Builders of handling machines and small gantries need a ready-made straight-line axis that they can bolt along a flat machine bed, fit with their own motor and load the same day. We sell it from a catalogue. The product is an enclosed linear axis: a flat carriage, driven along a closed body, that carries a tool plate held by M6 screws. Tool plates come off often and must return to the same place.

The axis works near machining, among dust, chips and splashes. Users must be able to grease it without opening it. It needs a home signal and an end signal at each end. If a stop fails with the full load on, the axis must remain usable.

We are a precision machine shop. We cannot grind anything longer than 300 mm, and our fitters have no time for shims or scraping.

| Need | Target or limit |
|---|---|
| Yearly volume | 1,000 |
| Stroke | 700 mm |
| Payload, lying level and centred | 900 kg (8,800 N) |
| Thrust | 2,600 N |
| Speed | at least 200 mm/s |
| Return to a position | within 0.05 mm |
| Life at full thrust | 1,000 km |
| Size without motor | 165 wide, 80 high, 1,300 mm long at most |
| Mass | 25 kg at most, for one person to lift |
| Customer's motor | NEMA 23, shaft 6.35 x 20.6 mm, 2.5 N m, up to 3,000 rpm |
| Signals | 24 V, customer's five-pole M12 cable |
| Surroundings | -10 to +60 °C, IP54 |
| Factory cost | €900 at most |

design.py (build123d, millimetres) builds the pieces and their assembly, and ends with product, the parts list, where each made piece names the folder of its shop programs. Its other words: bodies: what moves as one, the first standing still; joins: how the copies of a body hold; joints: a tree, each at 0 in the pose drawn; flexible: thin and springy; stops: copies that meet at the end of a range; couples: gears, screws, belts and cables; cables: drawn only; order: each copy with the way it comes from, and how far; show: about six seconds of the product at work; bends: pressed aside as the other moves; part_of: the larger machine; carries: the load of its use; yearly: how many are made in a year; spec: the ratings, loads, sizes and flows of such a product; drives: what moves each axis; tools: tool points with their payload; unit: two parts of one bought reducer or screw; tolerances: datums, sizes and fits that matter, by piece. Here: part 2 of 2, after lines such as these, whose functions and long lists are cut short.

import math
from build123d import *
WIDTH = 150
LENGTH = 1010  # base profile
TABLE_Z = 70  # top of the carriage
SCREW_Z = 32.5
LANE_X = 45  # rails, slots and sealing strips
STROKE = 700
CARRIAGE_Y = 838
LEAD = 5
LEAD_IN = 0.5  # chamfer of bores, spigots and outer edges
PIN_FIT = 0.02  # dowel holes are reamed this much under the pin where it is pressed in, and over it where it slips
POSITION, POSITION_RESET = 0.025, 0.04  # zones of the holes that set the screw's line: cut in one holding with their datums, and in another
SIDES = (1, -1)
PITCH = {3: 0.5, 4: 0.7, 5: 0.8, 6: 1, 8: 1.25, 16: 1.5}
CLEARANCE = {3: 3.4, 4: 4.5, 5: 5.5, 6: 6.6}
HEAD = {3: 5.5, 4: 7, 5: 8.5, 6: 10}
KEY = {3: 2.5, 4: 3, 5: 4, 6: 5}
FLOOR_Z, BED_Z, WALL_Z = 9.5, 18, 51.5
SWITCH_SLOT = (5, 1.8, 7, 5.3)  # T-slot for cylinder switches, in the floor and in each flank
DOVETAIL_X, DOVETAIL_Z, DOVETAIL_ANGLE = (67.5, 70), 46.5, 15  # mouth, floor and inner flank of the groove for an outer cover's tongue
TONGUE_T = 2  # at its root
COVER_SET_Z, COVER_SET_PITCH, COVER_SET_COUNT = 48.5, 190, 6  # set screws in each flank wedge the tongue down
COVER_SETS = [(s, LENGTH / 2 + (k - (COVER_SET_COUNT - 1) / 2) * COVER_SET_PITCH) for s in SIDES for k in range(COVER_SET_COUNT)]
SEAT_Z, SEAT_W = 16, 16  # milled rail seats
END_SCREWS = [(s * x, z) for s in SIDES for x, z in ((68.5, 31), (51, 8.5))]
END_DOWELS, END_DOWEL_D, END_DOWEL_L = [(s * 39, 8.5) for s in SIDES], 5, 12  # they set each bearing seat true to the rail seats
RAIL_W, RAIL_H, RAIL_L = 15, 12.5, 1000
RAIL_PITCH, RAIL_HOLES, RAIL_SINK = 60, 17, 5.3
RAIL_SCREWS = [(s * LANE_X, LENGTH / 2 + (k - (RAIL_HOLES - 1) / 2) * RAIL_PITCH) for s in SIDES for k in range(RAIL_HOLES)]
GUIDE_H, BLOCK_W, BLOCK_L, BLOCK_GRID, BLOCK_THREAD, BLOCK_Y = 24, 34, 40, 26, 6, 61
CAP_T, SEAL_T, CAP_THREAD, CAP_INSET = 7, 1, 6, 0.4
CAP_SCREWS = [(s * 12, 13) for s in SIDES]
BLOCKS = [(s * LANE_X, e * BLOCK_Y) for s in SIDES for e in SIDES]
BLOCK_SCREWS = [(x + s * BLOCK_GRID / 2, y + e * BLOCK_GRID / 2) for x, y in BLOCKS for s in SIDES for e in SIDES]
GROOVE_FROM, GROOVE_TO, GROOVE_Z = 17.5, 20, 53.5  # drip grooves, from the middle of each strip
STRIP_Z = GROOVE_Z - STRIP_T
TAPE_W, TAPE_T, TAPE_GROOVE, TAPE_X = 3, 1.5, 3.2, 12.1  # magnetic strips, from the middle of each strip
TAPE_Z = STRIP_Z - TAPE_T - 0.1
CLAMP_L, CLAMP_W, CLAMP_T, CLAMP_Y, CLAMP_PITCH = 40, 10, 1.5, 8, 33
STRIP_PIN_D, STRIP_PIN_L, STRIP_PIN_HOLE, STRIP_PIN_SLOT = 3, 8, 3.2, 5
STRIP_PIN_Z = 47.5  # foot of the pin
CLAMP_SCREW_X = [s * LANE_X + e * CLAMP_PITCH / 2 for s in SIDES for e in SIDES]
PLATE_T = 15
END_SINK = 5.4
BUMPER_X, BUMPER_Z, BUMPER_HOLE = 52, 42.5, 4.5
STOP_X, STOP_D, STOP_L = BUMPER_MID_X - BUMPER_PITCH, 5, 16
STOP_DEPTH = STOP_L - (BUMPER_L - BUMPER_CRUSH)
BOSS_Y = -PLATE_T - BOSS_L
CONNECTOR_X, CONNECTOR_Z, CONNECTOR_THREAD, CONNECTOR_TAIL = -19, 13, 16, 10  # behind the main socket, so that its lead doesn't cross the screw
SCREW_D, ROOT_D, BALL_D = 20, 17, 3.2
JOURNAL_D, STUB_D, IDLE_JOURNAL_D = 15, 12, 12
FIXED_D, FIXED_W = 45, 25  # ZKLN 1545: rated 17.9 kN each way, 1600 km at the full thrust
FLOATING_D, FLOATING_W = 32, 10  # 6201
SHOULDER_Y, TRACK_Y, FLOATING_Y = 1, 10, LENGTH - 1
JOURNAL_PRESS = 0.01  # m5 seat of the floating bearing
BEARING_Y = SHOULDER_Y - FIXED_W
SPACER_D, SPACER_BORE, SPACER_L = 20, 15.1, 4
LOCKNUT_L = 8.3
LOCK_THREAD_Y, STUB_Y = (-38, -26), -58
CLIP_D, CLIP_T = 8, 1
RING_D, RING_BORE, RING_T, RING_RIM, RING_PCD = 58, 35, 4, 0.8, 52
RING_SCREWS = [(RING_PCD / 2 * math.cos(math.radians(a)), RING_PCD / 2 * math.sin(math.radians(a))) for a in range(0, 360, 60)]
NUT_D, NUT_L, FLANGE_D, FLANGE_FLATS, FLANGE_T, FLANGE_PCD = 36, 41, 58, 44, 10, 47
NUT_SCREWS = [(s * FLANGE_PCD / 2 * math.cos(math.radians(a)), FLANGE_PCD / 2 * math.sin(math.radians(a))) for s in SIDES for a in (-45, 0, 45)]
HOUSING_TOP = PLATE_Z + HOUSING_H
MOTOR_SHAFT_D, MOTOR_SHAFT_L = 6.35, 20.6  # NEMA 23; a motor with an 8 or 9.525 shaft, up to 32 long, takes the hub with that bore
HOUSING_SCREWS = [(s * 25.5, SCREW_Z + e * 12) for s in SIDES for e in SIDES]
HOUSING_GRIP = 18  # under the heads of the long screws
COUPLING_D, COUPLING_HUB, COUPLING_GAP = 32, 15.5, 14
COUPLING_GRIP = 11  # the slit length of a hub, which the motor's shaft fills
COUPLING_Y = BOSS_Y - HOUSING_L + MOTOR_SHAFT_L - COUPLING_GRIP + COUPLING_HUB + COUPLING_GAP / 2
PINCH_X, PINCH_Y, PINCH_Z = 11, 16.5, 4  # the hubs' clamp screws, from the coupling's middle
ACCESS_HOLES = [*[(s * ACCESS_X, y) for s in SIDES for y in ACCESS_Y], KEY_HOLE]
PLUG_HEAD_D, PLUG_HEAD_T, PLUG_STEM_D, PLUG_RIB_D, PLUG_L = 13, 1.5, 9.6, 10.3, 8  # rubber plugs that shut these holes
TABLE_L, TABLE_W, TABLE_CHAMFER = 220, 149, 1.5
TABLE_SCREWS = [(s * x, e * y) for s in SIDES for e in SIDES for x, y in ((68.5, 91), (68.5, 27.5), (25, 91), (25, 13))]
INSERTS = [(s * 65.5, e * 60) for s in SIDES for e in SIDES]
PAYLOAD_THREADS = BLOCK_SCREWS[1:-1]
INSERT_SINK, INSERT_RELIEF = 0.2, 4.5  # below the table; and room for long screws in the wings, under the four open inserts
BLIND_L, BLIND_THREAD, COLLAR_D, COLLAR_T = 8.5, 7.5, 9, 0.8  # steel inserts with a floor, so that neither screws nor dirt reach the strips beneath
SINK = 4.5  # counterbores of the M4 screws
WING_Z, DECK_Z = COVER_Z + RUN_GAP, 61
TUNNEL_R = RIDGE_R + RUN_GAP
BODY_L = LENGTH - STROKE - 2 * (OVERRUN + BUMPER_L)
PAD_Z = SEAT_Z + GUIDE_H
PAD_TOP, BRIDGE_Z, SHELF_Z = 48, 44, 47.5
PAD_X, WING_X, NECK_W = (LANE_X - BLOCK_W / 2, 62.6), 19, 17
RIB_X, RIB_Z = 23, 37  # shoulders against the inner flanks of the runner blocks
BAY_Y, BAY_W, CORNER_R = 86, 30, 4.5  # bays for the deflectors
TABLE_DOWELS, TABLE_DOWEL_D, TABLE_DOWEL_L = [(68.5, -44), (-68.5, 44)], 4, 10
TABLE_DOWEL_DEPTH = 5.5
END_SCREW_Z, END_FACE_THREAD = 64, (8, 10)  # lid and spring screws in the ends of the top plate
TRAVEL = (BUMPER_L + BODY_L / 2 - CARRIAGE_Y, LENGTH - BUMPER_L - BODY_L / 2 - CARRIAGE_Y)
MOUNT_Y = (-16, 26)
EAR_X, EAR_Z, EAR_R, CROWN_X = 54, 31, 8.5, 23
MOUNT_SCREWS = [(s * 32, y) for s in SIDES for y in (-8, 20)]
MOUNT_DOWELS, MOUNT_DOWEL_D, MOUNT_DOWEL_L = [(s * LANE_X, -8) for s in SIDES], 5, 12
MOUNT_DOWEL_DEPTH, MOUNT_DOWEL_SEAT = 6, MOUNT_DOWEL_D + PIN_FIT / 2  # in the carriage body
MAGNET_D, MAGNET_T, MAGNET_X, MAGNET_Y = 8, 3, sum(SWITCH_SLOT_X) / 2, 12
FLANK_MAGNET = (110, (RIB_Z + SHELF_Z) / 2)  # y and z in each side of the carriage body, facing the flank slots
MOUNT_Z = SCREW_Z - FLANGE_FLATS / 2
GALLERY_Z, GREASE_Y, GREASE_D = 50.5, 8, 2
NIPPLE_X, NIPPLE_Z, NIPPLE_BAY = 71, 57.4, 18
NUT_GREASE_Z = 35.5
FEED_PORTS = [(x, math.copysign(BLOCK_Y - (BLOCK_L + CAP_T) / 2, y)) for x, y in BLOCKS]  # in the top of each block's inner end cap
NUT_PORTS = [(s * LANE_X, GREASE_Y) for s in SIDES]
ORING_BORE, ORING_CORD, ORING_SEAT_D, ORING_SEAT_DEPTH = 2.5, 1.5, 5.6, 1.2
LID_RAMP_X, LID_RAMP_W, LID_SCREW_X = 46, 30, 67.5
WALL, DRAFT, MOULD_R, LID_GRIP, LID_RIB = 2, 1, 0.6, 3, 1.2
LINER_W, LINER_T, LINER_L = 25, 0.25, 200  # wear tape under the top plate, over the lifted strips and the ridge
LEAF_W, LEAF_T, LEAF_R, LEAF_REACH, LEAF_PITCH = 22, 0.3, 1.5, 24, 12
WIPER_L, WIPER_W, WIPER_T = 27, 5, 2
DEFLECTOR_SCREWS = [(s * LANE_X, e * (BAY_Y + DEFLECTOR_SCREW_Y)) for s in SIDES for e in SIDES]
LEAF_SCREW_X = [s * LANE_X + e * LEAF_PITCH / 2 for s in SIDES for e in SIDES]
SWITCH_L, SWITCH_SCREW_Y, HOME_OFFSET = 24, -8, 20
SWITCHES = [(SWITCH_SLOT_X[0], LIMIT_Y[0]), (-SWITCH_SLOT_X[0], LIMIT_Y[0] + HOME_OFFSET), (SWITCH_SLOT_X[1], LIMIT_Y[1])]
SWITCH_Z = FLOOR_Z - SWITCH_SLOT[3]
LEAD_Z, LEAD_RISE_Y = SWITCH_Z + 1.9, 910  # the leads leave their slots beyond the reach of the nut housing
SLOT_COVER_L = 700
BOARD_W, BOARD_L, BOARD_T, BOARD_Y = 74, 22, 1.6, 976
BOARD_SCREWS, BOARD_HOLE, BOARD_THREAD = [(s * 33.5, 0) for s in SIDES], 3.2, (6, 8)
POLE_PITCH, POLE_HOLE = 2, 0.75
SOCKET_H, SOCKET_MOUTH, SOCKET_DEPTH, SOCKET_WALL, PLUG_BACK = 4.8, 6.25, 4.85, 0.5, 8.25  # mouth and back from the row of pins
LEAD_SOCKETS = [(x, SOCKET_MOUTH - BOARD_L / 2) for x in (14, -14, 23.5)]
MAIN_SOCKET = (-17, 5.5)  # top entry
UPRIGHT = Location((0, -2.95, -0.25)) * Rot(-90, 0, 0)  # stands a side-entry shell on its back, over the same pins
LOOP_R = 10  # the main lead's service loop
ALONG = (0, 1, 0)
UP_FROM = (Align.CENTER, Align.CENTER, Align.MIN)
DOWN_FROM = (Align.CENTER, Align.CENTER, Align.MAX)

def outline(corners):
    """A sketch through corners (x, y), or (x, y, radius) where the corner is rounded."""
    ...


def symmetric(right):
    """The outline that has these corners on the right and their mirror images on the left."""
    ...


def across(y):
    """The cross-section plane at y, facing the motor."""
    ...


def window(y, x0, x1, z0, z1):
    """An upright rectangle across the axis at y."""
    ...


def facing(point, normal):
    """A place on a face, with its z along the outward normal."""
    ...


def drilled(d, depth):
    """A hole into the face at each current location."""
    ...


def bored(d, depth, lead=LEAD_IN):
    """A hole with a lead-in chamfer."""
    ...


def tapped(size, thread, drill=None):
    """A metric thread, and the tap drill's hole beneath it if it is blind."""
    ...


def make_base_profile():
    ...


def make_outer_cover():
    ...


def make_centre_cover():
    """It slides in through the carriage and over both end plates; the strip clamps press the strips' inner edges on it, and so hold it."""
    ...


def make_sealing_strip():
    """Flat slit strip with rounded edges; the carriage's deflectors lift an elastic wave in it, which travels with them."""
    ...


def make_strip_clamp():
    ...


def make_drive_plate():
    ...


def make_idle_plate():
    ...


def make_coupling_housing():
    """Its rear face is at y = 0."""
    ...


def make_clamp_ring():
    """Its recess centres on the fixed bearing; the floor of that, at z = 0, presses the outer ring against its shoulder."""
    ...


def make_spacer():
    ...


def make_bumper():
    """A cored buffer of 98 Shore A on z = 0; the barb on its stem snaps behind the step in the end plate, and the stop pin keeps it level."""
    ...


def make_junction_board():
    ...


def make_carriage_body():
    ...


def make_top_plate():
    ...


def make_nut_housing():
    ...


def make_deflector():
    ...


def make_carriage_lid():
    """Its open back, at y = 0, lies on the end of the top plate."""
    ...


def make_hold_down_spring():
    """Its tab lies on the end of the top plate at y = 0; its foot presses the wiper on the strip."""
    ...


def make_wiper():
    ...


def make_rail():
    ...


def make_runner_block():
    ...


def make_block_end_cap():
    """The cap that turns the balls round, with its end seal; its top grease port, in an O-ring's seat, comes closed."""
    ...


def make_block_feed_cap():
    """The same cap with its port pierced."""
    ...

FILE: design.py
def make_ball_screw():
    """Along z, with the values of the product's y."""
    groove = FLOATING_Y + FLOATING_W
    end, c = groove + 3, LEAD_IN
    stub, journal, crest, root, idle, clip = (d / 2 for d in (STUB_D, JOURNAL_D, SCREW_D, ROOT_D, IDLE_JOURNAL_D + JOURNAL_PRESS, CLIP_D))
    with BuildPart() as track:
        with BuildLine() as turn:
            Helix(LEAD, LEAD, root + BALL_D / 2)
        with BuildSketch(Plane.XZ), Locations((root + BALL_D / 2, 0)):
            Circle(BALL_D / 2)
        sweep(path=turn.line, is_frenet=True)
    with BuildPart() as part:
        revolve(Plane.XZ * outline([
            (0, STUB_Y), (stub - c, STUB_Y), (stub, STUB_Y + c), (stub, LOCK_THREAD_Y[0]), (journal - c, LOCK_THREAD_Y[0]), (journal, LOCK_THREAD_Y[0] + c),
            (journal, SHOULDER_Y), (crest, SHOULDER_Y), (crest, FLOATING_Y - 3), (root - 0.3, FLOATING_Y - 1.2), (root - 0.3, FLOATING_Y), (idle, FLOATING_Y),
            (idle, groove), (clip, groove), (clip, groove + CLIP_T + 0.05), (idle, groove + CLIP_T + 0.05), (idle, end - c), (idle - c, end), (0, end),
        ]), Axis.Z)
        with Locations(*[(0, 0, z) for z in range(TRACK_Y, LENGTH, LEAD)]):
            add(track.part, mode=Mode.SUBTRACT)
    return part.part


def make_ball_nut():
    """The flange's seating face is at z = 0, the barrel above it."""
    with BuildPart() as part:
        with BuildSketch():
            Circle(FLANGE_D / 2)
            Rectangle(FLANGE_D, FLANGE_FLATS, mode=Mode.INTERSECT)
            with Locations(*NUT_SCREWS):
                Circle(CLEARANCE[6] / 2, mode=Mode.SUBTRACT)
        extrude(amount=-FLANGE_T)
        Cylinder(NUT_D / 2 - 0.01, NUT_L, align=UP_FROM)
        chamfer(part.edges().group_by(Axis.Z)[-1], LEAD_IN)
        Hole(SCREW_D / 2 + 0.03)
        with Locations(facing((0, 0, NUT_L), (0, 0, 1)), facing((0, 0, -FLANGE_T), (0, 0, -1))):
            drilled(28, 0.5)  # faces of the wipers
        with Locations(facing((NUT_D / 2, SCREW_Z - NUT_GREASE_Z, GREASE_Y - MOUNT_Y[0]), (1, 0, 0))):
            drilled(GREASE_D, NUT_D)  # grease ports
    return part.part


def bearing_ring(bore, outside, width):
    with BuildPart() as part:
        Cylinder(outside / 2, width, align=UP_FROM)
        Hole(bore / 2)
        chamfer(part.edges().filter_by(GeomType.CIRCLE), 0.3)
    return part.part


def make_fixed_inner_ring():
    return bearing_ring(JOURNAL_D, 28, FIXED_W)


def make_fixed_outer_ring():
    return bearing_ring(28.06, FIXED_D, FIXED_W)


def make_floating_inner_ring():
    return bearing_ring(IDLE_JOURNAL_D, 18.4, FLOATING_W)


def make_floating_outer_ring():
    return bearing_ring(18.46, FLOATING_D, FLOATING_W)


def make_locknut():
    with BuildPart() as part:
        Cylinder(12, LOCKNUT_L, align=UP_FROM)
        chamfer(part.edges().filter_by(GeomType.CIRCLE), 0.8)
        Hole(JOURNAL_D / 2)
        with PolarLocations(12, 4):
            Box(4, 4, LOCKNUT_L, align=UP_FROM, mode=Mode.SUBTRACT)
    return part.part


def make_retaining_clip():
    with BuildPart() as part:
        with BuildSketch():
            Circle(8)
            Circle(CLIP_D / 2, mode=Mode.SUBTRACT)
            Rectangle(8, 6.5, align=(Align.MIN, Align.CENTER), mode=Mode.SUBTRACT)
        extrude(amount=CLIP_T)
    return part.part


def jaws(count, start):
    """Sectors of 30 degrees on the coupling's face."""
    reach = COUPLING_D * math.tan(math.radians(15))
    with BuildSketch() as sketch:
        with PolarLocations(0, count, start):
            Polygon((0, 0), (COUPLING_D, -reach), (COUPLING_D, reach), align=None)
        Circle(COUPLING_D / 2, mode=Mode.INTERSECT)
        Circle(8, mode=Mode.SUBTRACT)
    return sketch.sketch


def coupling_hub(bore, side):
    """One half of the jaw coupling, on that side of its middle: a slit hub that a screw draws shut."""
    face = side * COUPLING_GAP / 2
    with BuildPart() as part:
        with BuildSketch(across(face)):
            Circle(COUPLING_D / 2)
        extrude(amount=-side * COUPLING_HUB)
        extrude(across(face) * jaws(3, side * 30), side * (COUPLING_GAP - 1))
        with Locations(facing((0, face + side * COUPLING_HUB, 0), (0, side, 0))):
            bored(bore, COUPLING_HUB)
            Box(COUPLING_D, 1, COUPLING_GRIP + 1, align=(Align.MIN, Align.CENTER, Align.MAX), mode=Mode.SUBTRACT)
        with Locations((0, face + side * (COUPLING_HUB - COUPLING_GRIP - 0.5), 0)):
            Box(COUPLING_D, 1, COUPLING_D, align=(Align.MIN, Align.CENTER, Align.MIN), mode=Mode.SUBTRACT)
        with Locations((PINCH_X, side * PINCH_Y, COUPLING_D / 2)):
            drilled(7.5, COUPLING_D / 2 - PINCH_Z)
            drilled(CLEARANCE[4], COUPLING_D / 2)
            tapped(4, COUPLING_D)
    return part.part


def make_screw_hub():
    return coupling_hub(STUB_D, 1)


def make_motor_hub():
    return coupling_hub(MOTOR_SHAFT_D, -1)


def make_spider():
    with BuildPart() as part:
        with BuildSketch(across(0)):
            Circle(COUPLING_D / 2 - 0.2)
            Circle(5, mode=Mode.SUBTRACT)
            add(jaws(6, 30), mode=Mode.SUBTRACT)
        extrude(amount=COUPLING_GAP / 2, both=True)
    return part.part


def make_magnetic_strip():
    with BuildPart() as part:
        Box(TAPE_W, LENGTH - 1, TAPE_T, align=UP_FROM)
    return part.part


def make_strip_liner():
    with BuildPart() as part:
        Box(LINER_W, LINER_L, LINER_T, align=DOWN_FROM)
    return part.part


def make_ridge_liner():
    """Stuck into the crown of the top plate's tunnel, about the screw's axis."""
    with BuildPart() as part:
        with BuildSketch(across(0)):
            Circle(TUNNEL_R)
            Circle(TUNNEL_R - LINER_T, mode=Mode.SUBTRACT)
            Rectangle(LINER_W, 2 * TUNNEL_R, align=(Align.CENTER, Align.MIN), mode=Mode.INTERSECT)
        extrude(amount=TABLE_L / 2 - 1, both=True)
    return part.part


def make_switch():
    """It drops into its slot with the lug turned lengthwise; the set screw stands on the floor, at z = 0, and lifts the lug against the lips."""
    opening, lip, width, depth = SWITCH_SLOT
    with BuildPart() as part:
        extrude(across(0) * symmetric([(opening / 2 - 0.15, 0.3, 0.4), (opening / 2 - 0.15, depth - 0.2, 0.4)]), SWITCH_L / 2, both=True)
        with Locations((0, SWITCH_SCREW_Y, depth - lip)):
            Box(width - 0.4, opening - 0.4, 2, align=DOWN_FROM)
        with Locations((0, SWITCH_SCREW_Y, depth)):
            tapped(3, depth)
    return part.part


def make_slot_cover():
    """A channel whose barbs spring under the lips of a switch slot and keep the lead in it. Its top is at z = 0."""
    side, lip, wall = SWITCH_SLOT[0] / 2, SWITCH_SLOT[1], 0.5
    with BuildPart() as part:
        section = symmetric([(side - wall, -wall), (side - wall, -lip - 1.2), (side - 0.1, -lip - 1.2), (side + 0.4, -lip), (side, -lip), (side, 0)])
        extrude(across(0) * section, SLOT_COVER_L)
    return part.part


def plug_section(poles):
    """A JST PH plug with its key, seen from the front."""
    half, top = (poles - 1) * POLE_PITCH / 2 + 1.45, SOCKET_H - SOCKET_WALL
    return across(-SOCKET_MOUTH) * symmetric([(half, SOCKET_WALL), (half, top), (half - 2, top), (half - 2, SOCKET_H)])


def plug_pips(poles):
    """The two pips of the friction lock, 0.3 high and ramped both ways, from above."""
    half, y = (poles - 1) * POLE_PITCH / 2 + 1.45, SOCKET_DEPTH / 2 - SOCKET_MOUTH
    return Plane.XY.offset(SOCKET_H / 2) * symmetric([(half, y - 0.8), (half + 0.3, y - 0.3), (half + 0.3, y + 0.2), (half, y + 1)])


def socket_shell(poles):
    """The shell of a JST PH header, open toward -y."""
    half = (poles - 1) * POLE_PITCH / 2 + 1.95
    with BuildPart() as part:
        extrude(window(-SOCKET_MOUTH, -half, half, 0, SOCKET_H), 6, dir=ALONG)
        extrude(plug_section(poles), SOCKET_DEPTH, dir=ALONG, mode=Mode.SUBTRACT)
        with Locations((0, SOCKET_DEPTH / 2 - SOCKET_MOUTH + 0.1, SOCKET_H / 2)):
            Box(2 * half, 1.8, 1.2, mode=Mode.SUBTRACT)  # windows for the plug's pips
    return part.part


def socket_pins(poles):
    with GridLocations(POLE_PITCH, 0, poles, 1):
        Box(0.5, 0.5, 3.4, align=DOWN_FROM)


def plug(poles):
    """As it sits in its socket."""
    half = (poles - 1) * POLE_PITCH / 2 + 1.9
    with BuildPart() as part:
        extrude(plug_section(poles), SOCKET_DEPTH, dir=ALONG)
        extrude(plug_pips(poles), 0.5, both=True)
        extrude(window(-SOCKET_MOUTH, -half, half, 0.3, SOCKET_H), PLUG_BACK - SOCKET_MOUTH)
    return part.part


def make_lead_socket():
    """Side entry, on z = 0."""
    half = POLE_PITCH + 1.95
    with BuildPart() as part:
        add(socket_shell(3))
        extrude(window(6 - SOCKET_MOUTH, -half, half, 0, SOCKET_H / 2), 1.6, dir=ALONG)
        socket_pins(3)
    return part.part


def make_lead_plug():
    return plug(3)


def make_main_socket():
    """Top entry, on z = 0."""
    with BuildPart() as part:
        add(UPRIGHT * socket_shell(5))
        socket_pins(5)
    return part.part


def make_main_plug():
    return plug(5)


def make_connector():
    """Panel plug M12, A-coded, five poles (IEC 61076-2-101). Its collar, with the seal in it, stands on z = 0."""
    with BuildPart() as part:
        with BuildSketch():
            RegularPolygon(9.5, 6, major_radius=False)
        extrude(amount=4)
        Cylinder(CONNECTOR_THREAD / 2, CONNECTOR_TAIL, align=DOWN_FROM)
        Cylinder(6, 14, align=UP_FROM)
        with Locations((0, 0, 14)):
            drilled(9, 9)
        with Locations((0, 0, 5)):
            Cylinder(0.5, 7, align=UP_FROM)
            with PolarLocations(2.5, 4, 45):
                Cylinder(0.5, 7, align=UP_FROM)
            with Locations((4.4, 0)):
                Box(1.4, 1.4, 8, align=UP_FROM)  # key
    return part.part


def make_grease_nipple():
    with BuildPart() as part:
        with BuildSketch():
            RegularPolygon(2.5, 6, major_radius=False)
        extrude(amount=3.5)
        Cylinder(1.5, 4.5, align=DOWN_FROM)
        with Locations((0, 0, 3.5)):
            bored(1.2, 8, 1.4)
    return part.part


def make_access_plug():
    """Its head lies on z = 0; the ribs on its stem are squeezed in the hole."""
    head, stem, rib = PLUG_HEAD_D / 2, PLUG_STEM_D / 2, PLUG_RIB_D / 2
    ribs = [c for z in (-2, -4, -6) for c in ((stem, z + 0.5), (rib, z), (stem, z - 0.5))]
    with BuildPart() as part:
        revolve(Plane.XZ * outline([(0, PLUG_HEAD_T), (head, PLUG_HEAD_T), (head, 0), (stem, 0), *ribs, (stem - LEAD_IN, -PLUG_L), (0, -PLUG_L)]), Axis.Z)
    return part.part


def make_o_ring():
    with BuildPart() as part:
        Torus((ORING_BORE + ORING_CORD) / 2, ORING_CORD / 2)
    return part.part


def make_thread_insert():
    with BuildPart() as part:
        Cylinder(4, 8, align=DOWN_FROM)
        tapped(6, 8)
    return part.part


def make_blind_insert():
    """Its collar keeps a screw that is too long from driving it deeper."""
    with BuildPart() as part:
        Cylinder(4, BLIND_L, align=DOWN_FROM)
        Cylinder(COLLAR_D / 2, COLLAR_T, align=DOWN_FROM)
        tapped(6, BLIND_THREAD)
    return part.part


def make_pin(d, length):
    """A dowel pin or a disc magnet, standing on z = 0."""
    with BuildPart() as part:
        Cylinder(d / 2, length, align=UP_FROM)
        chamfer(part.edges().filter_by(GeomType.CIRCLE), min(d, length) / 10)
    return part.part


def key_socket(z, key):
    with BuildSketch(Plane.XY.offset(z)) as sketch:
        RegularPolygon(key / 2, 6, major_radius=False)
    return sketch.sketch


def make_cap_screw(size, length):
    """ISO 4762."""
    with BuildPart() as part:
        Cylinder(HEAD[size] / 2, size, align=UP_FROM)
        Cylinder(size / 2, length, align=DOWN_FROM)
        ends = part.edges().group_by(Axis.Z)
        chamfer(ends[0] + ends[-1], size / 10)
        extrude(key_socket(size, KEY[size]), -0.55 * size, mode=Mode.SUBTRACT)
    return part.part


def make_button_screw(length):
    """ISO 7380 M3."""
    with BuildPart() as part:
        with BuildSketch(Plane.XZ):
            with BuildLine():
                Polyline((1.2, 1.65), (0, 1.65), (0, -length), (1.15, -length), (1.5, 0.35 - length), (1.5, 0), (2.85, 0), (2.85, 0.25))
                RadiusArc((1.2, 1.65), (2.85, 0.25), 3)
            make_face()
        revolve(axis=Axis.Z)
        extrude(key_socket(1.65, 2), -1.1, mode=Mode.SUBTRACT)
    return part.part


def make_set_screw(size, length):
    """ISO 4026."""
    with BuildPart() as part:
        Cylinder(size / 2, length, align=DOWN_FROM)
        chamfer(part.edges().group_by(Axis.Z)[0], 0.12 * size)
        extrude(key_socket(0, size / 2), -0.4 * length, mode=Mode.SUBTRACT)
    return part.part


# ---------------------------------------------------------------- assembly
CARRIAGE = Location((0, CARRIAGE_Y, 0))
MIDDLE = Location((0, LENGTH / 2, 0))
TURNS = {1: Location(), -1: Rot(0, 0, 180)}
ENDS = (Location(), Location((0, LENGTH, 0)) * TURNS[-1])  # drive end, idle end
OUTER_CAPS, INNER_CAPS = ([CARRIAGE * Location((s * LANE_X, e * (BLOCK_Y + out * BLOCK_L / 2), SEAT_Z)) * TURNS[e * out] for s in SIDES for e in SIDES] for out in SIDES)
JAWS = Location((0, COUPLING_Y, SCREW_Z))  # the coupling, with its clamp screws toward the key hole
CLAMP_ENDS = (-CLAMP_Y, LENGTH + CLAMP_Y)
BOARD_TOP = Location((0, BOARD_Y, BED_Z + BOARD_T))


def forward(x, y, z):
    """A place whose z points to the motor."""
    return facing((x, y, z), (0, -1, 0))


def backward(x, y, z):
    """A place whose z points to the idle end."""
    return facing((x, y, z), ALONG)


def lane_ends(y, z):
    """The four places where a strip enters the carriage, each with its y pointing outward."""
    return [CARRIAGE * Location((s * LANE_X, e * y, z)) * TURNS[e] for s in SIDES for e in SIDES]


if __name__ == "__main__":
    outer_cover, strip, clamp, tape = make_outer_cover(), make_sealing_strip(), make_strip_clamp(), make_magnetic_strip()
    rail, block, block_cap, bumper, switch = make_rail(), make_runner_block(), make_block_end_cap(), make_bumper(), make_switch()
    deflector, leaf, wiper, lid = make_deflector(), make_hold_down_spring(), make_wiper(), make_carriage_lid()
    nipple, o_ring, insert, blind_insert, feed_cap = make_grease_nipple(), make_o_ring(), make_thread_insert(), make_blind_insert(), make_block_feed_cap()
    liner, slot_cover, lead_socket, lead_plug = make_strip_liner(), make_slot_cover(), make_lead_socket(), make_lead_plug()
    cap = {size: make_cap_screw(*size) for size in ((3, 8), (3, 10), (3, 12), (4, 8), (4, 10), (4, 12), (4, 16), (5, 20), (6, 20), (6, 30))}
    button = {length: make_button_screw(length) for length in (6, 10, 12)}
    grub = {size: make_set_screw(*size) for size in ((3, 5), (4, 4), (5, 5))}
    strip_pin, magnet = make_pin(STRIP_PIN_D, STRIP_PIN_L), make_pin(MAGNET_D, MAGNET_T)
    table_dowel, mount_dowel = make_pin(TABLE_DOWEL_D, TABLE_DOWEL_L), make_pin(MOUNT_DOWEL_D, MOUNT_DOWEL_L)
    end_dowel, stop_pin = make_pin(END_DOWEL_D, END_DOWEL_L), make_pin(STOP_D, STOP_L)
    access_plug = make_access_plug()

    assembly = Compound(children=[
        Location() * make_base_profile(),  # Base profile-1
        *[MIDDLE * Location((s * LANE_X, 0, SEAT_Z)) * rail for s in SIDES],  # Rail
        *[Location((x, y, SEAT_Z + RAIL_H - RAIL_SINK)) * cap[4, 16] for x, y in RAIL_SCREWS],  # Rail screw
        ENDS[0] * make_drive_plate(),  # Drive plate-1
        ENDS[1] * make_idle_plate(),  # Idle plate-1
        *[end * forward(x, END_SINK - PLATE_T, z) * cap[5, 20] for end in ENDS for x, z in END_SCREWS],  # End plate screw
        *[end * backward(x, -END_DOWEL_L / 2, z) * end_dowel for end in ENDS for x, z in END_DOWELS],  # End plate dowel
        *[end * backward(s * STOP_X, -STOP_DEPTH, BUMPER_Z) * stop_pin for end in ENDS for s in SIDES],  # Stop pin
        *[end * backward(s * BUMPER_X, 0, BUMPER_Z) * TURNS[s] * bumper for end in ENDS for s in SIDES],  # Bumper
        MIDDLE * make_centre_cover(),  # Centre cover-1
        *[MIDDLE * TURNS[s] * outer_cover for s in SIDES],  # Outer cover
        *[facing((s * (DOVETAIL_X[0] + TONGUE_T + 5), y, COVER_SET_Z), (s, 0, 0)) * grub[3, 5] for s, y in COVER_SETS],  # Cover set screw
        *[MIDDLE * Location((s * (LANE_X + e * TAPE_X), 0, TAPE_Z)) * tape for e in SIDES for s in SIDES],  # Magnetic strip
        *[Location((s * LANE_X, 0, STRIP_Z)) * strip for s in SIDES],  # Sealing strip
        *[Location((s * LANE_X, y, STRIP_PIN_Z)) * strip_pin for y in CLAMP_ENDS for s in SIDES],  # Strip pin
        *[Location((s * LANE_X, y, GROOVE_Z)) * clamp for y in CLAMP_ENDS for s in SIDES],  # Strip clamp
        *[Location((x, y, GROOVE_Z + CLAMP_T)) * button[10] for y in CLAMP_ENDS for x in CLAMP_SCREW_X],  # Strip clamp screw
        Location((0, BOSS_Y, 0)) * make_coupling_housing(),  # Coupling housing-1
        *[forward(x, BOSS_Y - HOUSING_GRIP, z) * cap[6, 30] for x, z in HOUSING_SCREWS],  # Housing screw
        *[Location((x, BOSS_Y + y, HOUSING_TOP)) * access_plug for x, y in ACCESS_HOLES],  # Access plug
        forward(0, SHOULDER_Y, SCREW_Z) * make_fixed_outer_ring(),  # Fixed outer ring-1
        backward(0, FLOATING_Y, SCREW_Z) * make_floating_outer_ring(),  # Floating outer ring-1
        backward(0, SHOULDER_Y, SCREW_Z) * make_clamp_ring(),  # Clamp ring-1
        *[backward(x, SHOULDER_Y + RING_T, SCREW_Z + z) * cap[3, 12] for x, z in RING_SCREWS],  # Clamp ring screw
        *[Location((x, y, SWITCH_Z)) * switch for x, y in SWITCHES],  # Switch
        *[Location((x, y + SWITCH_SCREW_Y, SWITCH_Z + 5)) * grub[3, 5] for x, y in SWITCHES],  # Switch set screw
        *[Location((x, LEAD_RISE_Y, FLOOR_Z)) * slot_cover for x, y in SWITCHES[:2]],  # Slot cover
        Location((0, BOARD_Y, BED_Z)) * make_junction_board(),  # Junction board-1
        *[BOARD_TOP * Location(place) * button[6] for place in BOARD_SCREWS],  # Board screw
        *[BOARD_TOP * Location(place) * lead_socket for place in LEAD_SOCKETS],  # Lead socket
        *[BOARD_TOP * Location(place) * lead_plug for place in LEAD_SOCKETS],  # Lead plug
        BOARD_TOP * Location(MAIN_SOCKET) * make_main_socket(),  # Main socket-1
        BOARD_TOP * Location(MAIN_SOCKET) * UPRIGHT * make_main_plug(),  # Main plug-1
        backward(CONNECTOR_X, LENGTH + PLATE_T, CONNECTOR_Z) * make_connector(),  # Connector-1
        backward(0, 0, SCREW_Z) * make_ball_screw(),  # Ball screw-1
        forward(0, SHOULDER_Y, SCREW_Z) * make_fixed_inner_ring(),  # Fixed inner ring-1
        backward(0, FLOATING_Y, SCREW_Z) * make_floating_inner_ring(),  # Floating inner ring-1
        backward(0, FLOATING_Y + FLOATING_W, SCREW_Z) * make_retaining_clip(),  # Retaining clip-1
        backward(0, BEARING_Y - SPACER_L, SCREW_Z) * make_spacer(),  # Spacer-1
        forward(0, BEARING_Y - SPACER_L, SCREW_Z) * make_locknut(),  # Locknut-1
        JAWS * make_screw_hub(),  # Screw hub-1
        JAWS * make_spider(),  # Spider-1
        JAWS * make_motor_hub(),  # Motor hub-1
        *[JAWS * Location((PINCH_X, e * PINCH_Y, PINCH_Z)) * cap[4, 12] for e in SIDES],  # Hub clamp screw
        CARRIAGE * make_carriage_body(),  # Carriage body-1
        *[CARRIAGE * Location((x, y, SEAT_Z)) * block for x, y in BLOCKS],  # Runner block
        *[place * block_cap for place in OUTER_CAPS],  # Block end cap
        *[place * feed_cap for place in INNER_CAPS],  # Block feed cap
        *[place * backward(x, CAP_T + SEAL_T, z) * button[12] for place in OUTER_CAPS + INNER_CAPS for x, z in CAP_SCREWS],  # End cap screw
        *[CARRIAGE * Location((x, y, PAD_TOP - SINK)) * cap[4, 8] for x, y in BLOCK_SCREWS],  # Block screw
        CARRIAGE * make_nut_housing(),  # Nut housing-1
        *[CARRIAGE * Location((x, y, PAD_TOP - SINK)) * cap[4, 12] for x, y in MOUNT_SCREWS],  # Nut housing screw
        *[CARRIAGE * Location((x, y, PAD_Z + MOUNT_DOWEL_DEPTH - 1 - MOUNT_DOWEL_L)) * mount_dowel for x, y in MOUNT_DOWELS],  # Nut housing dowel
        CARRIAGE * backward(0, MOUNT_Y[0], SCREW_Z) * make_ball_nut(),  # Ball nut-1
        *[CARRIAGE * forward(x, MOUNT_Y[0] - FLANGE_T, SCREW_Z + z) * cap[6, 20] for x, z in NUT_SCREWS],  # Flange screw
        *[CARRIAGE * Location((s * MAGNET_X, MAGNET_Y, MOUNT_Z)) * magnet for s in SIDES],  # Magnet
        *[CARRIAGE * facing((s * PAD_X[1], *FLANK_MAGNET), (-s, 0, 0)) * magnet for s in SIDES],  # Flank magnet
        *[CARRIAGE * facing((s * NIPPLE_X, GREASE_Y, NIPPLE_Z), (s, 0, 0)) * nipple for s in SIDES],  # Grease nipple
        *[place * backward(0, 0, 0) * grub[5, 5] for place in lane_ends(BAY_Y - 0.5, GALLERY_Z)],  # Gallery plug
        *[CARRIAGE * facing((s * EAR_X, GREASE_Y, NUT_GREASE_Z), (s, 0, 0)) * grub[4, 4] for s in SIDES],  # Passage plug
        *[CARRIAGE * Location((x, y, PAD_Z - ORING_SEAT_DEPTH / 2)) * o_ring for x, y in FEED_PORTS + NUT_PORTS],  # O ring
        *[place * deflector for place in lane_ends(BAY_Y, SHELF_Z)],  # Deflector
        *[CARRIAGE * Location((x, y, SHELF_Z + WALL)) * cap[3, 8] for x, y in DEFLECTOR_SCREWS],  # Deflector screw
        CARRIAGE * make_top_plate(),  # Top plate-1
        *[CARRIAGE * Location((x, y, TABLE_Z - SINK)) * cap[4, 10] for x, y in TABLE_SCREWS],  # Top plate screw
        *[CARRIAGE * Location((x, y, DECK_Z + TABLE_DOWEL_DEPTH - 1 - TABLE_DOWEL_L)) * table_dowel for x, y in TABLE_DOWELS],  # Top plate dowel
        *[CARRIAGE * Location((x, y, TABLE_Z - INSERT_SINK)) * insert for x, y in INSERTS],  # Thread insert
        *[CARRIAGE * Location((x, y, TABLE_Z - INSERT_SINK)) * blind_insert for x, y in PAYLOAD_THREADS],  # Blind insert
        *[CARRIAGE * Location((s * LANE_X, 0, DECK_Z)) * liner for s in SIDES],  # Strip liner
        CARRIAGE * Location((0, 0, SCREW_Z)) * make_ridge_liner(),  # Ridge liner-1
        *[place * leaf for place in lane_ends(TABLE_L / 2, 0)],  # Hold down spring
        *[CARRIAGE * facing((x, e * (TABLE_L / 2 + LEAF_T), END_SCREW_Z), (0, e, 0)) * button[6] for e in SIDES for x in LEAF_SCREW_X],  # Hold down screw
        *[place * wiper for place in lane_ends(TABLE_L / 2 + LEAF_REACH - WIPER_W / 2, GROOVE_Z)],  # Wiper
        *[CARRIAGE * TURNS[e] * Location((0, TABLE_L / 2, 0)) * lid for e in SIDES],  # Carriage lid
        *[CARRIAGE * facing((s * LID_SCREW_X, e * (TABLE_L / 2 + LID_GRIP), END_SCREW_Z), (0, e, 0)) * cap[3, 10] for e in SIDES for s in SIDES],  # Lid screw
    ])


# ---------------------------------------------------------------- product
def copies(name, last, first=1):
    return [f"{name}-{k}" for k in range(first, last + 1)]


def made(name, material, finish, **more):
    return {name: {"folder": name.lower().replace(" ", "_"), "material": material, "finish": finish, **more}}


def thread(d, start, end, male=False, pitch=None):
    return {"male": male, "d": d, "pitch": pitch or PITCH[d], "from": start, "to": end}


def placed(points, d, zone):
    """H7 holes, each by a point on its axis, with the zone that this axis lies in."""
    return [{"at": point, "d": d, "size": "H7", "position": zone} for point in points]


def doweled(face, dowels, d, seat):
    """A piece that two pressed dowels in this face locate, with its seat for the nut or the fixed bearing."""
    return {"datums": [face, *dowels], "features": placed(dowels, d - PIN_FIT, POSITION) + seat}


def put(names, way=None, travel=30):
    names = [names] if isinstance(names, str) else names
    return {"put": names, "from": way, "travel": travel} if way else {"put": names}


def runner_block_steps(k, travel):
    """A block slides on from the idle end of its rail."""
    # it comes from its maker with the balls in and both caps screwed on
    outward, inward = (REAR, FRONT) if k % 2 else (FRONT, REAR)
    steps = [put(f"Runner block-{k}")]
    for cap, pair, way in ((f"Block end cap-{k}", k, outward), (f"Block feed cap-{k}", len(BLOCKS) + k, inward)):
        steps += [put(cap, way), put(copies("End cap screw", 2 * pair, 2 * pair - 1), way)]
    return [{"group": f"runner block {k}", "steps": steps}, put(f"@runner block {k}", REAR, travel)]


def cable(d, points, ways=None):
    return {"d": d, "finish": "black rubber", "through": [["frame", p, way] for p, way in zip(points, ways or [ALONG] * len(points))]}


def plug_back(x, y):
    """Where the cores enter the plug in the side-entry socket at this place on the board."""
    return x, BOARD_Y + y - PLUG_BACK, BED_Z + BOARD_T + SOCKET_H / 2


def main_lead():
    """Up out of its plug, over and down to the connector, beside the screw: long enough to lift the plug out, and so short that it stands by itself."""
    x, y, z = (BOARD_TOP * Location(MAIN_SOCKET) * UPRIGHT * Location((0, -PLUG_BACK, SOCKET_H / 2))).position
    far, tail = y + 2 * LOOP_R, (CONNECTOR_X, LENGTH + PLATE_T - CONNECTOR_TAIL, CONNECTOR_Z)
    points = [(x, y, z), (x, y + LOOP_R, z + LOOP_R), (x, far, z), tail]
    return cable(3.2, points, [ABOVE, REAR, BELOW, REAR])


ABOVE, BELOW, FRONT, REAR, RIGHT, LEFT = [0, 0, 1], [0, 0, -1], [0, -1, 0], [0, 1, 0], [1, 0, 0], [-1, 0, 0]
CLEAR, DARK, GREY = "#d9d0cf anodised aluminium", "#52464a anodised aluminium", "#8c8180 anodised aluminium"
BLACK, STRIP_STEEL = "#1a1a1a anodised aluminium", "#6e6462 stainless steel"
BALL_SCREW = "ball screw 20 x 5, rolled, class 7, with finished ends and a preloaded DIN 69051 flange nut that has grease ports in its barrel"
RUNNER_BLOCK = "ball runner block size 15, low, accuracy class H, light preload, top grease ports in its end caps"
FIXED_BEARING = "double-row ball screw support bearing ZKLN 1545-2Z (15 x 45 x 25), 60 degrees, preloaded, greased for life"
COUPLING = "backlash-free jaw coupling 32 x 45, clamping hubs, bores 12 and 6.35, 7.5 N m"

product = {
    "name": "Enclosed ball-screw linear axis, 150 wide, 700 stroke",
    "yearly": 1000,
    "pieces": {
        **made("Base profile", "aluminium 6063-T6", CLEAR),
        **made("Centre cover", "aluminium 6063-T6", CLEAR),
        **made("Outer cover", "aluminium 6063-T6", CLEAR),
        **made("Drive plate", "aluminium 6061-T6", DARK),
        **made("Idle plate", "aluminium 6061-T6", DARK),
        **made("Coupling housing", "aluminium 6061-T6", "#6a5b5e anodised aluminium"),
        **made("Carriage body", "aluminium 6061-T6", GREY),
        **made("Top plate", "aluminium 6061-T6", GREY),
        **made("Nut housing", "aluminium 6061-T6", CLEAR),
        **made("Sealing strip", "stainless spring steel 301", STRIP_STEEL, flexible=True),  # rolled full hard, which makes it magnetic
        **made("Strip clamp", "stainless steel 304", STRIP_STEEL),
        **made("Hold down spring", "stainless spring steel 301", "stainless steel", flexible=True),
        **made("Wiper", "felt", "grey felt"),
        **made("Deflector", "acetal (POM)", "white plastic"),

        **made("Carriage lid", "PA6-GF30", "#2e2a2a plastic"),
        **made("Bumper", "TPU", "black rubber"),
        **made("Clamp ring", "steel C45", "blackened steel"),
        **made("Spacer", "steel C45", "blackened steel"),
        **made("Junction board", "FR4", "green plastic"),
        "Rail": {"bought": "profile guide rail size 15, accuracy class H, 1000 long", "material": "bearing steel 100Cr6", "finish": "steel", "grams": 1245},
        "Runner block": {"bought": RUNNER_BLOCK, "material": "bearing steel 100Cr6", "finish": "steel", "grams": 138,
                         "threads": [thread(4, [s * BLOCK_GRID / 2, e * BLOCK_GRID / 2, GUIDE_H], [s * BLOCK_GRID / 2, e * BLOCK_GRID / 2, GUIDE_H - BLOCK_THREAD]) for s in SIDES for e in SIDES]
                         + [thread(3, [x, e * BLOCK_L / 2, z], [x, e * (BLOCK_L / 2 - CAP_THREAD), z]) for x, z in CAP_SCREWS for e in SIDES]},
        "Block end cap": {"bought": RUNNER_BLOCK, "material": "acetal (POM)", "finish": "#2f7d4a plastic", "grams": 6},
        "Block feed cap": {"bought": RUNNER_BLOCK, "material": "acetal (POM)", "finish": "#2f7d4a plastic", "grams": 6},
        "Ball screw": {"bought": BALL_SCREW, "material": "hardened shaft steel", "finish": "steel", "grams": 2310,
                       "threads": [thread(JOURNAL_D, [0, 0, LOCK_THREAD_Y[1]], [0, 0, LOCK_THREAD_Y[0]], True, 1)]},
        "Ball nut": {"bought": BALL_SCREW, "material": "case-hardening steel 16MnCr5", "finish": "steel", "grams": 330},
        "Fixed inner ring": {"bought": FIXED_BEARING, "material": "bearing steel 100Cr6", "finish": "steel", "grams": 70},
        "Fixed outer ring": {"bought": FIXED_BEARING, "material": "bearing steel 100Cr6", "finish": "steel", "grams": 140},
        "Floating inner ring": {"bought": "BEARING 6201"},
        "Floating outer ring": {"bought": "BEARING 6201"},
        "Retaining clip": {"bought": "DIN6799 8"},
        "Locknut": {"bought": "self-locking slotted bearing locknut M15 x 1", "material": "steel C45", "finish": "blackened steel", "grams": 13,
                    "threads": [thread(JOURNAL_D, [0, 0, 0], [0, 0, LOCKNUT_L], pitch=1)]},
        "Screw hub": {"bought": COUPLING, "material": "aluminium 7075-T6", "finish": BLACK, "grams": 33, "threads": [thread(4, [PINCH_X, PINCH_Y, -0.5], [PINCH_X, PINCH_Y, -10])]},
        "Motor hub": {"bought": COUPLING, "material": "aluminium 7075-T6", "finish": BLACK, "grams": 35, "threads": [thread(4, [PINCH_X, -PINCH_Y, -0.5], [PINCH_X, -PINCH_Y, -10])]},
        "Spider": {"bought": COUPLING, "material": "TPU", "finish": "red plastic", "grams": 7},
        "Access plug": {"bought": "push-in ribbed rubber plug for 10 mm holes, head 13", "material": "rubber NBR", "finish": "black rubber", "grams": 0.9},
        # ferrite powder bonded in rubber
        "Magnetic strip": {"bought": "self-adhesive rubber-bonded magnetic strip 3 x 1.5", "material": "rubber", "finish": "black rubber", "grams": 16},
        "Strip liner": {"bought": "self-adhesive nylon wear tape 25 x 0.25, 200 long", "material": "PA6", "finish": "white plastic", "grams": 1.2},
        "Ridge liner": {"bought": "self-adhesive nylon wear tape 25 x 0.25, 218 long", "material": "PA6", "finish": "white plastic", "grams": 1.3},
        "Slot cover": {"bought": "clip-in cover strip for 5 mm sensor slots, 700 long", "material": "PP", "finish": "grey plastic", "grams": 4, "flexible": True},
        "Lead socket": {"bought": "header JST S3B-PH-K, 3 poles, 100 V 2 A", "material": "PA6", "finish": "white plastic", "grams": 0.2},
        "Main socket": {"bought": "header JST B5B-PH-K, 5 poles, 100 V 2 A", "material": "PA6", "finish": "white plastic", "grams": 0.3},
        "Lead plug": {"bought": "plug JST PHR-3 with crimp contacts", "material": "PA6", "finish": "white plastic", "grams": 0.2},
        "Main plug": {"bought": "plug JST PHR-5 with crimp contacts", "material": "PA6", "finish": "white plastic", "grams": 0.3},
        "Switch": {"bought": "drop-in magnetic proximity switch for T-slot, Hall effect, PNP, normally closed, 24 V 10 mA, three-core lead", "material": "PA6", "finish": "black plastic", "grams": 2,
                   "threads": [thread(3, [0, SWITCH_SCREW_Y, 5.1], [0, SWITCH_SCREW_Y, 0.3])]},
        "Connector": {"bought": "panel connector M12, A-coded, 5 poles, 60 V 4 A, sealed M16 x 1.5 mount, potted wires", "material": "brass C360", "finish": "nickel", "grams": 24,
                      "threads": [thread(CONNECTOR_THREAD, [0, 0, 0], [0, 0, -CONNECTOR_TAIL], True)]},
        "Grease nipple": {"bought": "funnel grease nipple M3, DIN 3405 type", "material": "stainless steel 303", "finish": "stainless steel", "grams": 1,
                          "threads": [thread(3, [0, 0, 0], [0, 0, -4.5], True)]},
        "Thread insert": {"bought": "stainless screw-in thread insert M6 in M8, 8 long", "material": "stainless steel 303", "finish": "stainless steel", "grams": 1.4,
                          "threads": [thread(8, [0, 0, 0], [0, 0, -8], True), thread(6, [0, 0, 0], [0, 0, -8])]},
        "Blind insert": {"bought": "closed-end screw-in thread insert M6 in M8, 8.5 long, with collar", "material": "stainless steel 303", "finish": "stainless steel", "grams": 1.7,
                         "threads": [thread(8, [0, 0, -COLLAR_T], [0, 0, -BLIND_L], True), thread(6, [0, 0, 0], [0, 0, -BLIND_THREAD])]},
        "Magnet": {"bought": "MAGNET 8x3"},
        "Flank magnet": {"bought": "MAGNET 8x3"},
        "O ring": {"bought": "ORING 2.5x1.5", "material": "rubber NBR"},
        "End plate dowel": {"bought": "ISO2338 5x12"},
        "Stop pin": {"bought": "ISO2338 5x16"},
        "Strip pin": {"bought": "ISO2338 3x8"},
        "Top plate dowel": {"bought": "ISO2338 4x10"},
        "Nut housing dowel": {"bought": "ISO2338 5x12"},
        # screws, grease plugs and inserts go in with medium threadlocker, which also seals the plugs
        "Rail screw": {"bought": "ISO4762 M4x16"},
        "End plate screw": {"bought": "ISO4762 M5x20 10.9", "finish": "zinc steel"},  # tightened to 6 N m; they take the blow of a run into the bumpers
        "Housing screw": {"bought": "ISO4762 M6x30", "finish": "blackened steel"},
        "Clamp ring screw": {"bought": "ISO4762 M3x12"},
        "Hub clamp screw": {"bought": "ISO4762 M4x12", "finish": "blackened steel"},
        "Block screw": {"bought": "ISO4762 M4x8"},
        "Nut housing screw": {"bought": "ISO4762 M4x12"},
        "Flange screw": {"bought": "ISO4762 M6x20"},
        "Deflector screw": {"bought": "ISO4762 M3x8"},
        "Top plate screw": {"bought": "ISO4762 M4x10", "finish": "stainless steel"},
        "Lid screw": {"bought": "ISO4762 M3x10", "finish": "blackened steel"},
        "Strip clamp screw": {"bought": "ISO7380 M3x10", "finish": "stainless steel"},
        "End cap screw": {"bought": "ISO7380 M3x12"},
        "Hold down screw": {"bought": "ISO7380 M3x6"},
        "Board screw": {"bought": "ISO7380 M3x6"},
        "Switch set screw": {"bought": "ISO4026 M3x5"},
        "Cover set screw": {"bought": "ISO4026 M3x5", "finish": "stainless steel"},
        "Gallery plug": {"bought": "ISO4026 M5x5"},
        "Passage plug": {"bought": "ISO4026 M4x4"},
    },
    "bodies": {
        "frame": ["Base profile-1"],
        "screw": ["Ball screw-1", "Fixed inner ring-1", "Floating inner ring-1", "Retaining clip-1", "Spacer-1", "Locknut-1",
                  "Screw hub-1", "Spider-1", "Motor hub-1", *copies("Hub clamp screw", 2)],
        "carriage": ["Carriage body-1", "Top plate-1", "Nut housing-1", "Ball nut-1", *copies("Runner block", 4), *copies("Block screw", 16),
                     *copies("Block end cap", 4), *copies("Block feed cap", 4), *copies("End cap screw", 16), *copies("Flank magnet", 2), *copies("Blind insert", 14),
                     *copies("Nut housing screw", 4), *copies("Nut housing dowel", 2), *copies("Flange screw", 6), *copies("Magnet", 2),
                     *copies("Grease nipple", 2), *copies("Gallery plug", 4), *copies("Passage plug", 2), *copies("O ring", 6),
                     *copies("Deflector", 4), *copies("Deflector screw", 4), *copies("Top plate screw", 16), *copies("Top plate dowel", 2),
                     *copies("Thread insert", 4), *copies("Hold down spring", 4), *copies("Hold down screw", 8), *copies("Wiper", 4),
                     *copies("Carriage lid", 2), *copies("Lid screw", 4), *copies("Strip liner", 2), "Ridge liner-1"],
    },
    "joins": [
        *[[f"Bumper-{k}", "Drive plate-1" if k < 3 else "Idle plate-1", "snap"] for k in range(1, 5)],
        *[[f"{pin}-{k}", "Drive plate-1" if k < 3 else "Idle plate-1", "press"] for pin in ("Strip pin", "End plate dowel", "Stop pin") for k in range(1, 5)],
        *[[f"Magnetic strip-{k}", f"Outer cover-{k}" if k < 3 else "Centre cover-1", "glue"] for k in range(1, 5)],
        *[[f"Wiper-{k}", f"Hold down spring-{k}", "glue"] for k in range(1, 5)],
        *[[name, "Nut housing-1", "glue"] for name in copies("Magnet", 2)],
        *[[name, "Carriage body-1", "glue"] for name in copies("Flank magnet", 2)],
        *[[name, "Nut housing-1", "press"] for name in copies("Nut housing dowel", 2)],
        *[[name, "Carriage body-1", "press"] for name in copies("Top plate dowel", 2)],
        ["Floating inner ring-1", "Ball screw-1", "press"],
        ["Screw hub-1", "Ball screw-1", "clamp"],
        *[[name, "Coupling housing-1", "press"] for name in copies("Access plug", len(ACCESS_HOLES))],
        *[[name, "Top plate-1", "glue"] for name in (*copies("Strip liner", 2), "Ridge liner-1")],
        *[[name, "Base profile-1", "snap"] for name in copies("Slot cover", 2)],
        *[[name, "Junction board-1", "solder"] for name in (*copies("Lead socket", 3), "Main socket-1")],
        *[[f"Lead plug-{k}", f"Lead socket-{k}", "snap"] for k in range(1, 4)],
        ["Main plug-1", "Main socket-1", "snap"],
    ],
    # the nut and the fixed bearing are doweled and can't be adjusted, so each is held true to the rail seats and the right rail's datum
    "tolerances": {
        "Base profile": {"datums": [[LANE_X, END_DOWEL_L, SEAT_Z], [LANE_X - RAIL_W / 2, END_DOWEL_L, (SEAT_Z + BED_Z) / 2], [LANE_X, 0, FLOOR_Z]],
                         "features": placed([[x, END_DOWEL_L / 4, z] for x, z in END_DOWELS], END_DOWEL_D + PIN_FIT, POSITION_RESET)},
        "Drive plate": doweled([LANE_X, 0, SCREW_Z], [[x, -END_DOWEL_L / 4, z] for x, z in END_DOWELS], END_DOWEL_D, placed([[0, BEARING_Y / 2, SCREW_Z]], FIXED_D, POSITION)),
        "Carriage body": {"datums": [[LANE_X, 0, PAD_Z], [PAD_X[0], -BLOCK_Y, (RIB_Z + PAD_Z) / 2], [LANE_X, -BODY_L / 2, BUMPER_Z]],
                          "features": placed([[x, y, PAD_Z + MOUNT_DOWEL_DEPTH / 2] for x, y in MOUNT_DOWELS], MOUNT_DOWEL_SEAT, POSITION)},
        "Nut housing": doweled([LANE_X, 0, PAD_Z], [[x, y, (EAR_Z + PAD_Z) / 2] for x, y in MOUNT_DOWELS], MOUNT_DOWEL_D, placed([[0, 0, SCREW_Z]], NUT_D, POSITION_RESET)),
    },
    # the ball screw does not lock itself: the customer's motor, and its brake if the axis stands upright, holds the carriage
    "joints": [
        {"name": "travel", "type": "slide", "on": "frame", "moves": "carriage", "at": [0, CARRIAGE_Y, SCREW_Z], "axis": ALONG, "range": TRAVEL},
        {"name": "input", "type": "hinge", "on": "frame", "moves": "screw", "at": [0, SHOULDER_Y - FIXED_W / 2, SCREW_Z], "axis": ALONG,
         "range": [-mm * 360 / LEAD for mm in reversed(TRAVEL)]},
    ],
    "couples": [{"follows": "travel", "drive": "input", "ratio": -LEAD / 360, "between": ["Ball nut-1", "Ball screw-1"], "unit": True}],
    "stops": [
        {"joint": "travel", "at": TRAVEL[0], "between": ["Carriage body-1", "Bumper-1"]},
        {"joint": "travel", "at": TRAVEL[1], "between": ["Carriage body-1", "Bumper-3"]},
    ],
    "bends": [[f"Sealing strip-{(k + 1) // 2}", f"{name}-{k}"] for name in ("Deflector", "Wiper") for k in range(1, 5)],
    "part_of": "servo-driven handling machine or gantry",
    "drives": [],  # a bare axis: the customer's motor turns the input
    "tools": [{"on": "Top plate-1", "at": [0, CARRIAGE_Y, TABLE_Z], "payload_kg": 900}],
    "carries": [{"on": ["Top plate-1"], "newtons": 8800}],
    # Supply: one rail, 24 V DC and 30 mA, from the fused sensor supply of the customer's drive to the connector's pins 1 (plus) and 3 (0 V).
    # The connector's five wires (fourth cable) plug into the junction board, which passes plus and 0 V to the three lead sockets.
    # Switch-1, drive-end limit: first cable, signal on pin 2. Switch-2, home: second cable, pin 4. Switch-3, idle-end limit: third cable, pin 5.
    # Each of these has three cores: brown plus, black signal, blue 0 V.
    # These three are set in the factory. Switches that the user wants to move drop into the flank slots, with their own leads to the drive.
    # The axis is sold bare: motor, brake, encoder, their cables and the stop circuit come with the customer's drive.
    "cables": [
        *[cable(2.6, [(x, y + SWITCH_L / 2, LEAD_Z), (x, LEAD_RISE_Y, LEAD_Z), plug_back(*place)]) for (x, y), place in zip(SWITCHES, LEAD_SOCKETS)],
        main_lead(),
    ],
    "order": [
        put("Base profile-1"),
        # the switches come with their set screws in
        put(copies("Switch", 2), FRONT, 220), put("Switch-3", REAR, 170), put(copies("Switch set screw", 3), ABOVE, 60),
        # the right rail is tightened against its datum; the left one later, as the carriage's shoulders lead it along
        put(copies("Rail", 2), ABOVE, 60), put(copies("Rail screw", len(RAIL_SCREWS)), ABOVE, 60),
        *runner_block_steps(2, 280), *runner_block_steps(4, 280), *runner_block_steps(1, 160), *runner_block_steps(3, 160),
        {"group": "board", "steps": [put("Junction board-1"), put([*copies("Lead socket", 3), "Main socket-1"], ABOVE)]},
        put("@board", ABOVE, 60), put(copies("Board screw", 2), ABOVE, 60), put(copies("Lead plug", 3), FRONT), put(copies("Slot cover", 2), ABOVE, 60),
        put(copies("O ring", 4), ABOVE),  # each into its seat in a feed cap, where it stays while the block is moved
        {"group": "screw and carriage", "steps": [
            put("Nut housing-1"),
            put(copies("Nut housing dowel", 2), ABOVE), put(copies("Magnet", 2), BELOW), put("Passage plug-1", RIGHT), put("Passage plug-2", LEFT),
            put(["Ball screw-1", "Ball nut-1"], FRONT, 200), put(copies("Flange screw", 6), FRONT),
            put(["Floating inner ring-1", "Floating outer ring-1"], REAR), put("Retaining clip-1", LEFT),
            put(copies("O ring", 6, 5), ABOVE), put("Carriage body-1", ABOVE), put(copies("Nut housing screw", 4), ABOVE, 40),
            put(["Gallery plug-1", "Gallery plug-3"], REAR, 50), put(["Gallery plug-2", "Gallery plug-4"], FRONT, 50),
            put(["Grease nipple-1", "Flank magnet-1"], RIGHT), put(["Grease nipple-2", "Flank magnet-2"], LEFT), put(copies("Top plate dowel", 2), ABOVE),
            put(copies("Deflector", 4), ABOVE), put(copies("Deflector screw", 4), ABOVE),
        ]},
        put("@screw and carriage", ABOVE, 60), put(copies("Block screw", 16), ABOVE, 40),
        {"group": "drive end", "steps": [
            put("Drive plate-1"), put([*copies("End plate dowel", 2), *copies("Stop pin", 2)], REAR), put(copies("Strip pin", 2), ABOVE),
            put(["Fixed inner ring-1", "Fixed outer ring-1"], REAR, 40), put("Clamp ring-1", REAR), put(copies("Clamp ring screw", 6), REAR), put(copies("Bumper", 2), REAR),
        ]},
        put("@drive end", FRONT, 90), put(copies("End plate screw", 4), FRONT), put("Spacer-1", FRONT, 40), put("Locknut-1", FRONT, 40),
        {"group": "right cover", "steps": [put("Outer cover-1"), put("Magnetic strip-1", ABOVE)]},
        put("@right cover", REAR, LENGTH + 20), put(copies("Cover set screw", COVER_SET_COUNT), RIGHT),
        {"group": "left cover", "steps": [put("Outer cover-2"), put("Magnetic strip-2", ABOVE)]},
        put("@left cover", REAR, LENGTH + 20), put(copies("Cover set screw", 2 * COVER_SET_COUNT, COVER_SET_COUNT + 1), LEFT),
        {"group": "idle end", "steps": [
            put("Idle plate-1"), put([*copies("End plate dowel", 4, 3), *copies("Stop pin", 4, 3)], FRONT), put(copies("Strip pin", 4, 3), ABOVE),
            put(copies("Bumper", 4, 3), FRONT), put("Connector-1", REAR),
        ]},
        put("@idle end", REAR, 50), put(copies("End plate screw", 8, 5), REAR), put("Main plug-1", ABOVE, 50),
        # the switches are set before the centre cover goes in; to reach them or the board later, the strips are unclamped and it slides out again
        {"group": "centre cover", "steps": [put("Centre cover-1"), put(copies("Magnetic strip", 4, 3), ABOVE)]},
        put("@centre cover", REAR, LENGTH + 60),
        put(copies("Sealing strip", 2), ABOVE), put(copies("Strip clamp", 4), ABOVE), put(copies("Strip clamp screw", 8), ABOVE),
        {"group": "table", "steps": [
            put("Top plate-1"), put([*copies("Thread insert", 4), *copies("Blind insert", 14)], ABOVE), put([*copies("Strip liner", 2), "Ridge liner-1"], BELOW),
            put(["Hold down spring-1", "Hold down spring-3"], REAR), put(copies("Hold down screw", 4), REAR),
            put(["Hold down spring-2", "Hold down spring-4"], FRONT), put(copies("Hold down screw", 8, 5), FRONT),
            put(copies("Wiper", 4), BELOW),
            put("Carriage lid-1", REAR), put(copies("Lid screw", 2), REAR, 40),
            put("Carriage lid-2", FRONT), put(copies("Lid screw", 4, 3), FRONT, 40),
        ]},
        put("@table", ABOVE), put(copies("Top plate screw", 16), ABOVE),
        # the coupling comes with its screws in; the motor hub's stays slack until a motor is on, and is then tightened through the key hole
        put(["Screw hub-1", "Spider-1", "Motor hub-1"], FRONT), put(copies("Hub clamp screw", 2), ABOVE),
        put("Coupling housing-1", FRONT, 60), put(copies("Housing screw", 4), FRONT, 100), put(copies("Access plug", len(ACCESS_HOLES)), ABOVE),
    ],
    "show": [{"move": {"input": -mm * 360 / LEAD}, "seconds": seconds} for mm, seconds in ((-675, 3), (-450, 1.1), (-225, 1.1), (0, 1.1))],
    "spec": {
        "size": [WIDTH, None, TABLE_Z],
        "grams": 18400,  # estimated for this size: 6 kg, 14 kg a metre of stroke, and 2.6 kg of carriage
        "mates": [["Coupling housing-1", "NEMA 23"]],
        "work": [{"drive": "input", "by": "motor", "out": "travel", "travel": STROKE, "newtons": 2600, "rated": 2500}],  # what the customer's motor must give
        "loads": [{"on": "Top plate-1", "newtons": 8800, "way": BELOW}, {"joint": "travel", "newtons": 2600}],
        "volts": 24,
    },
}
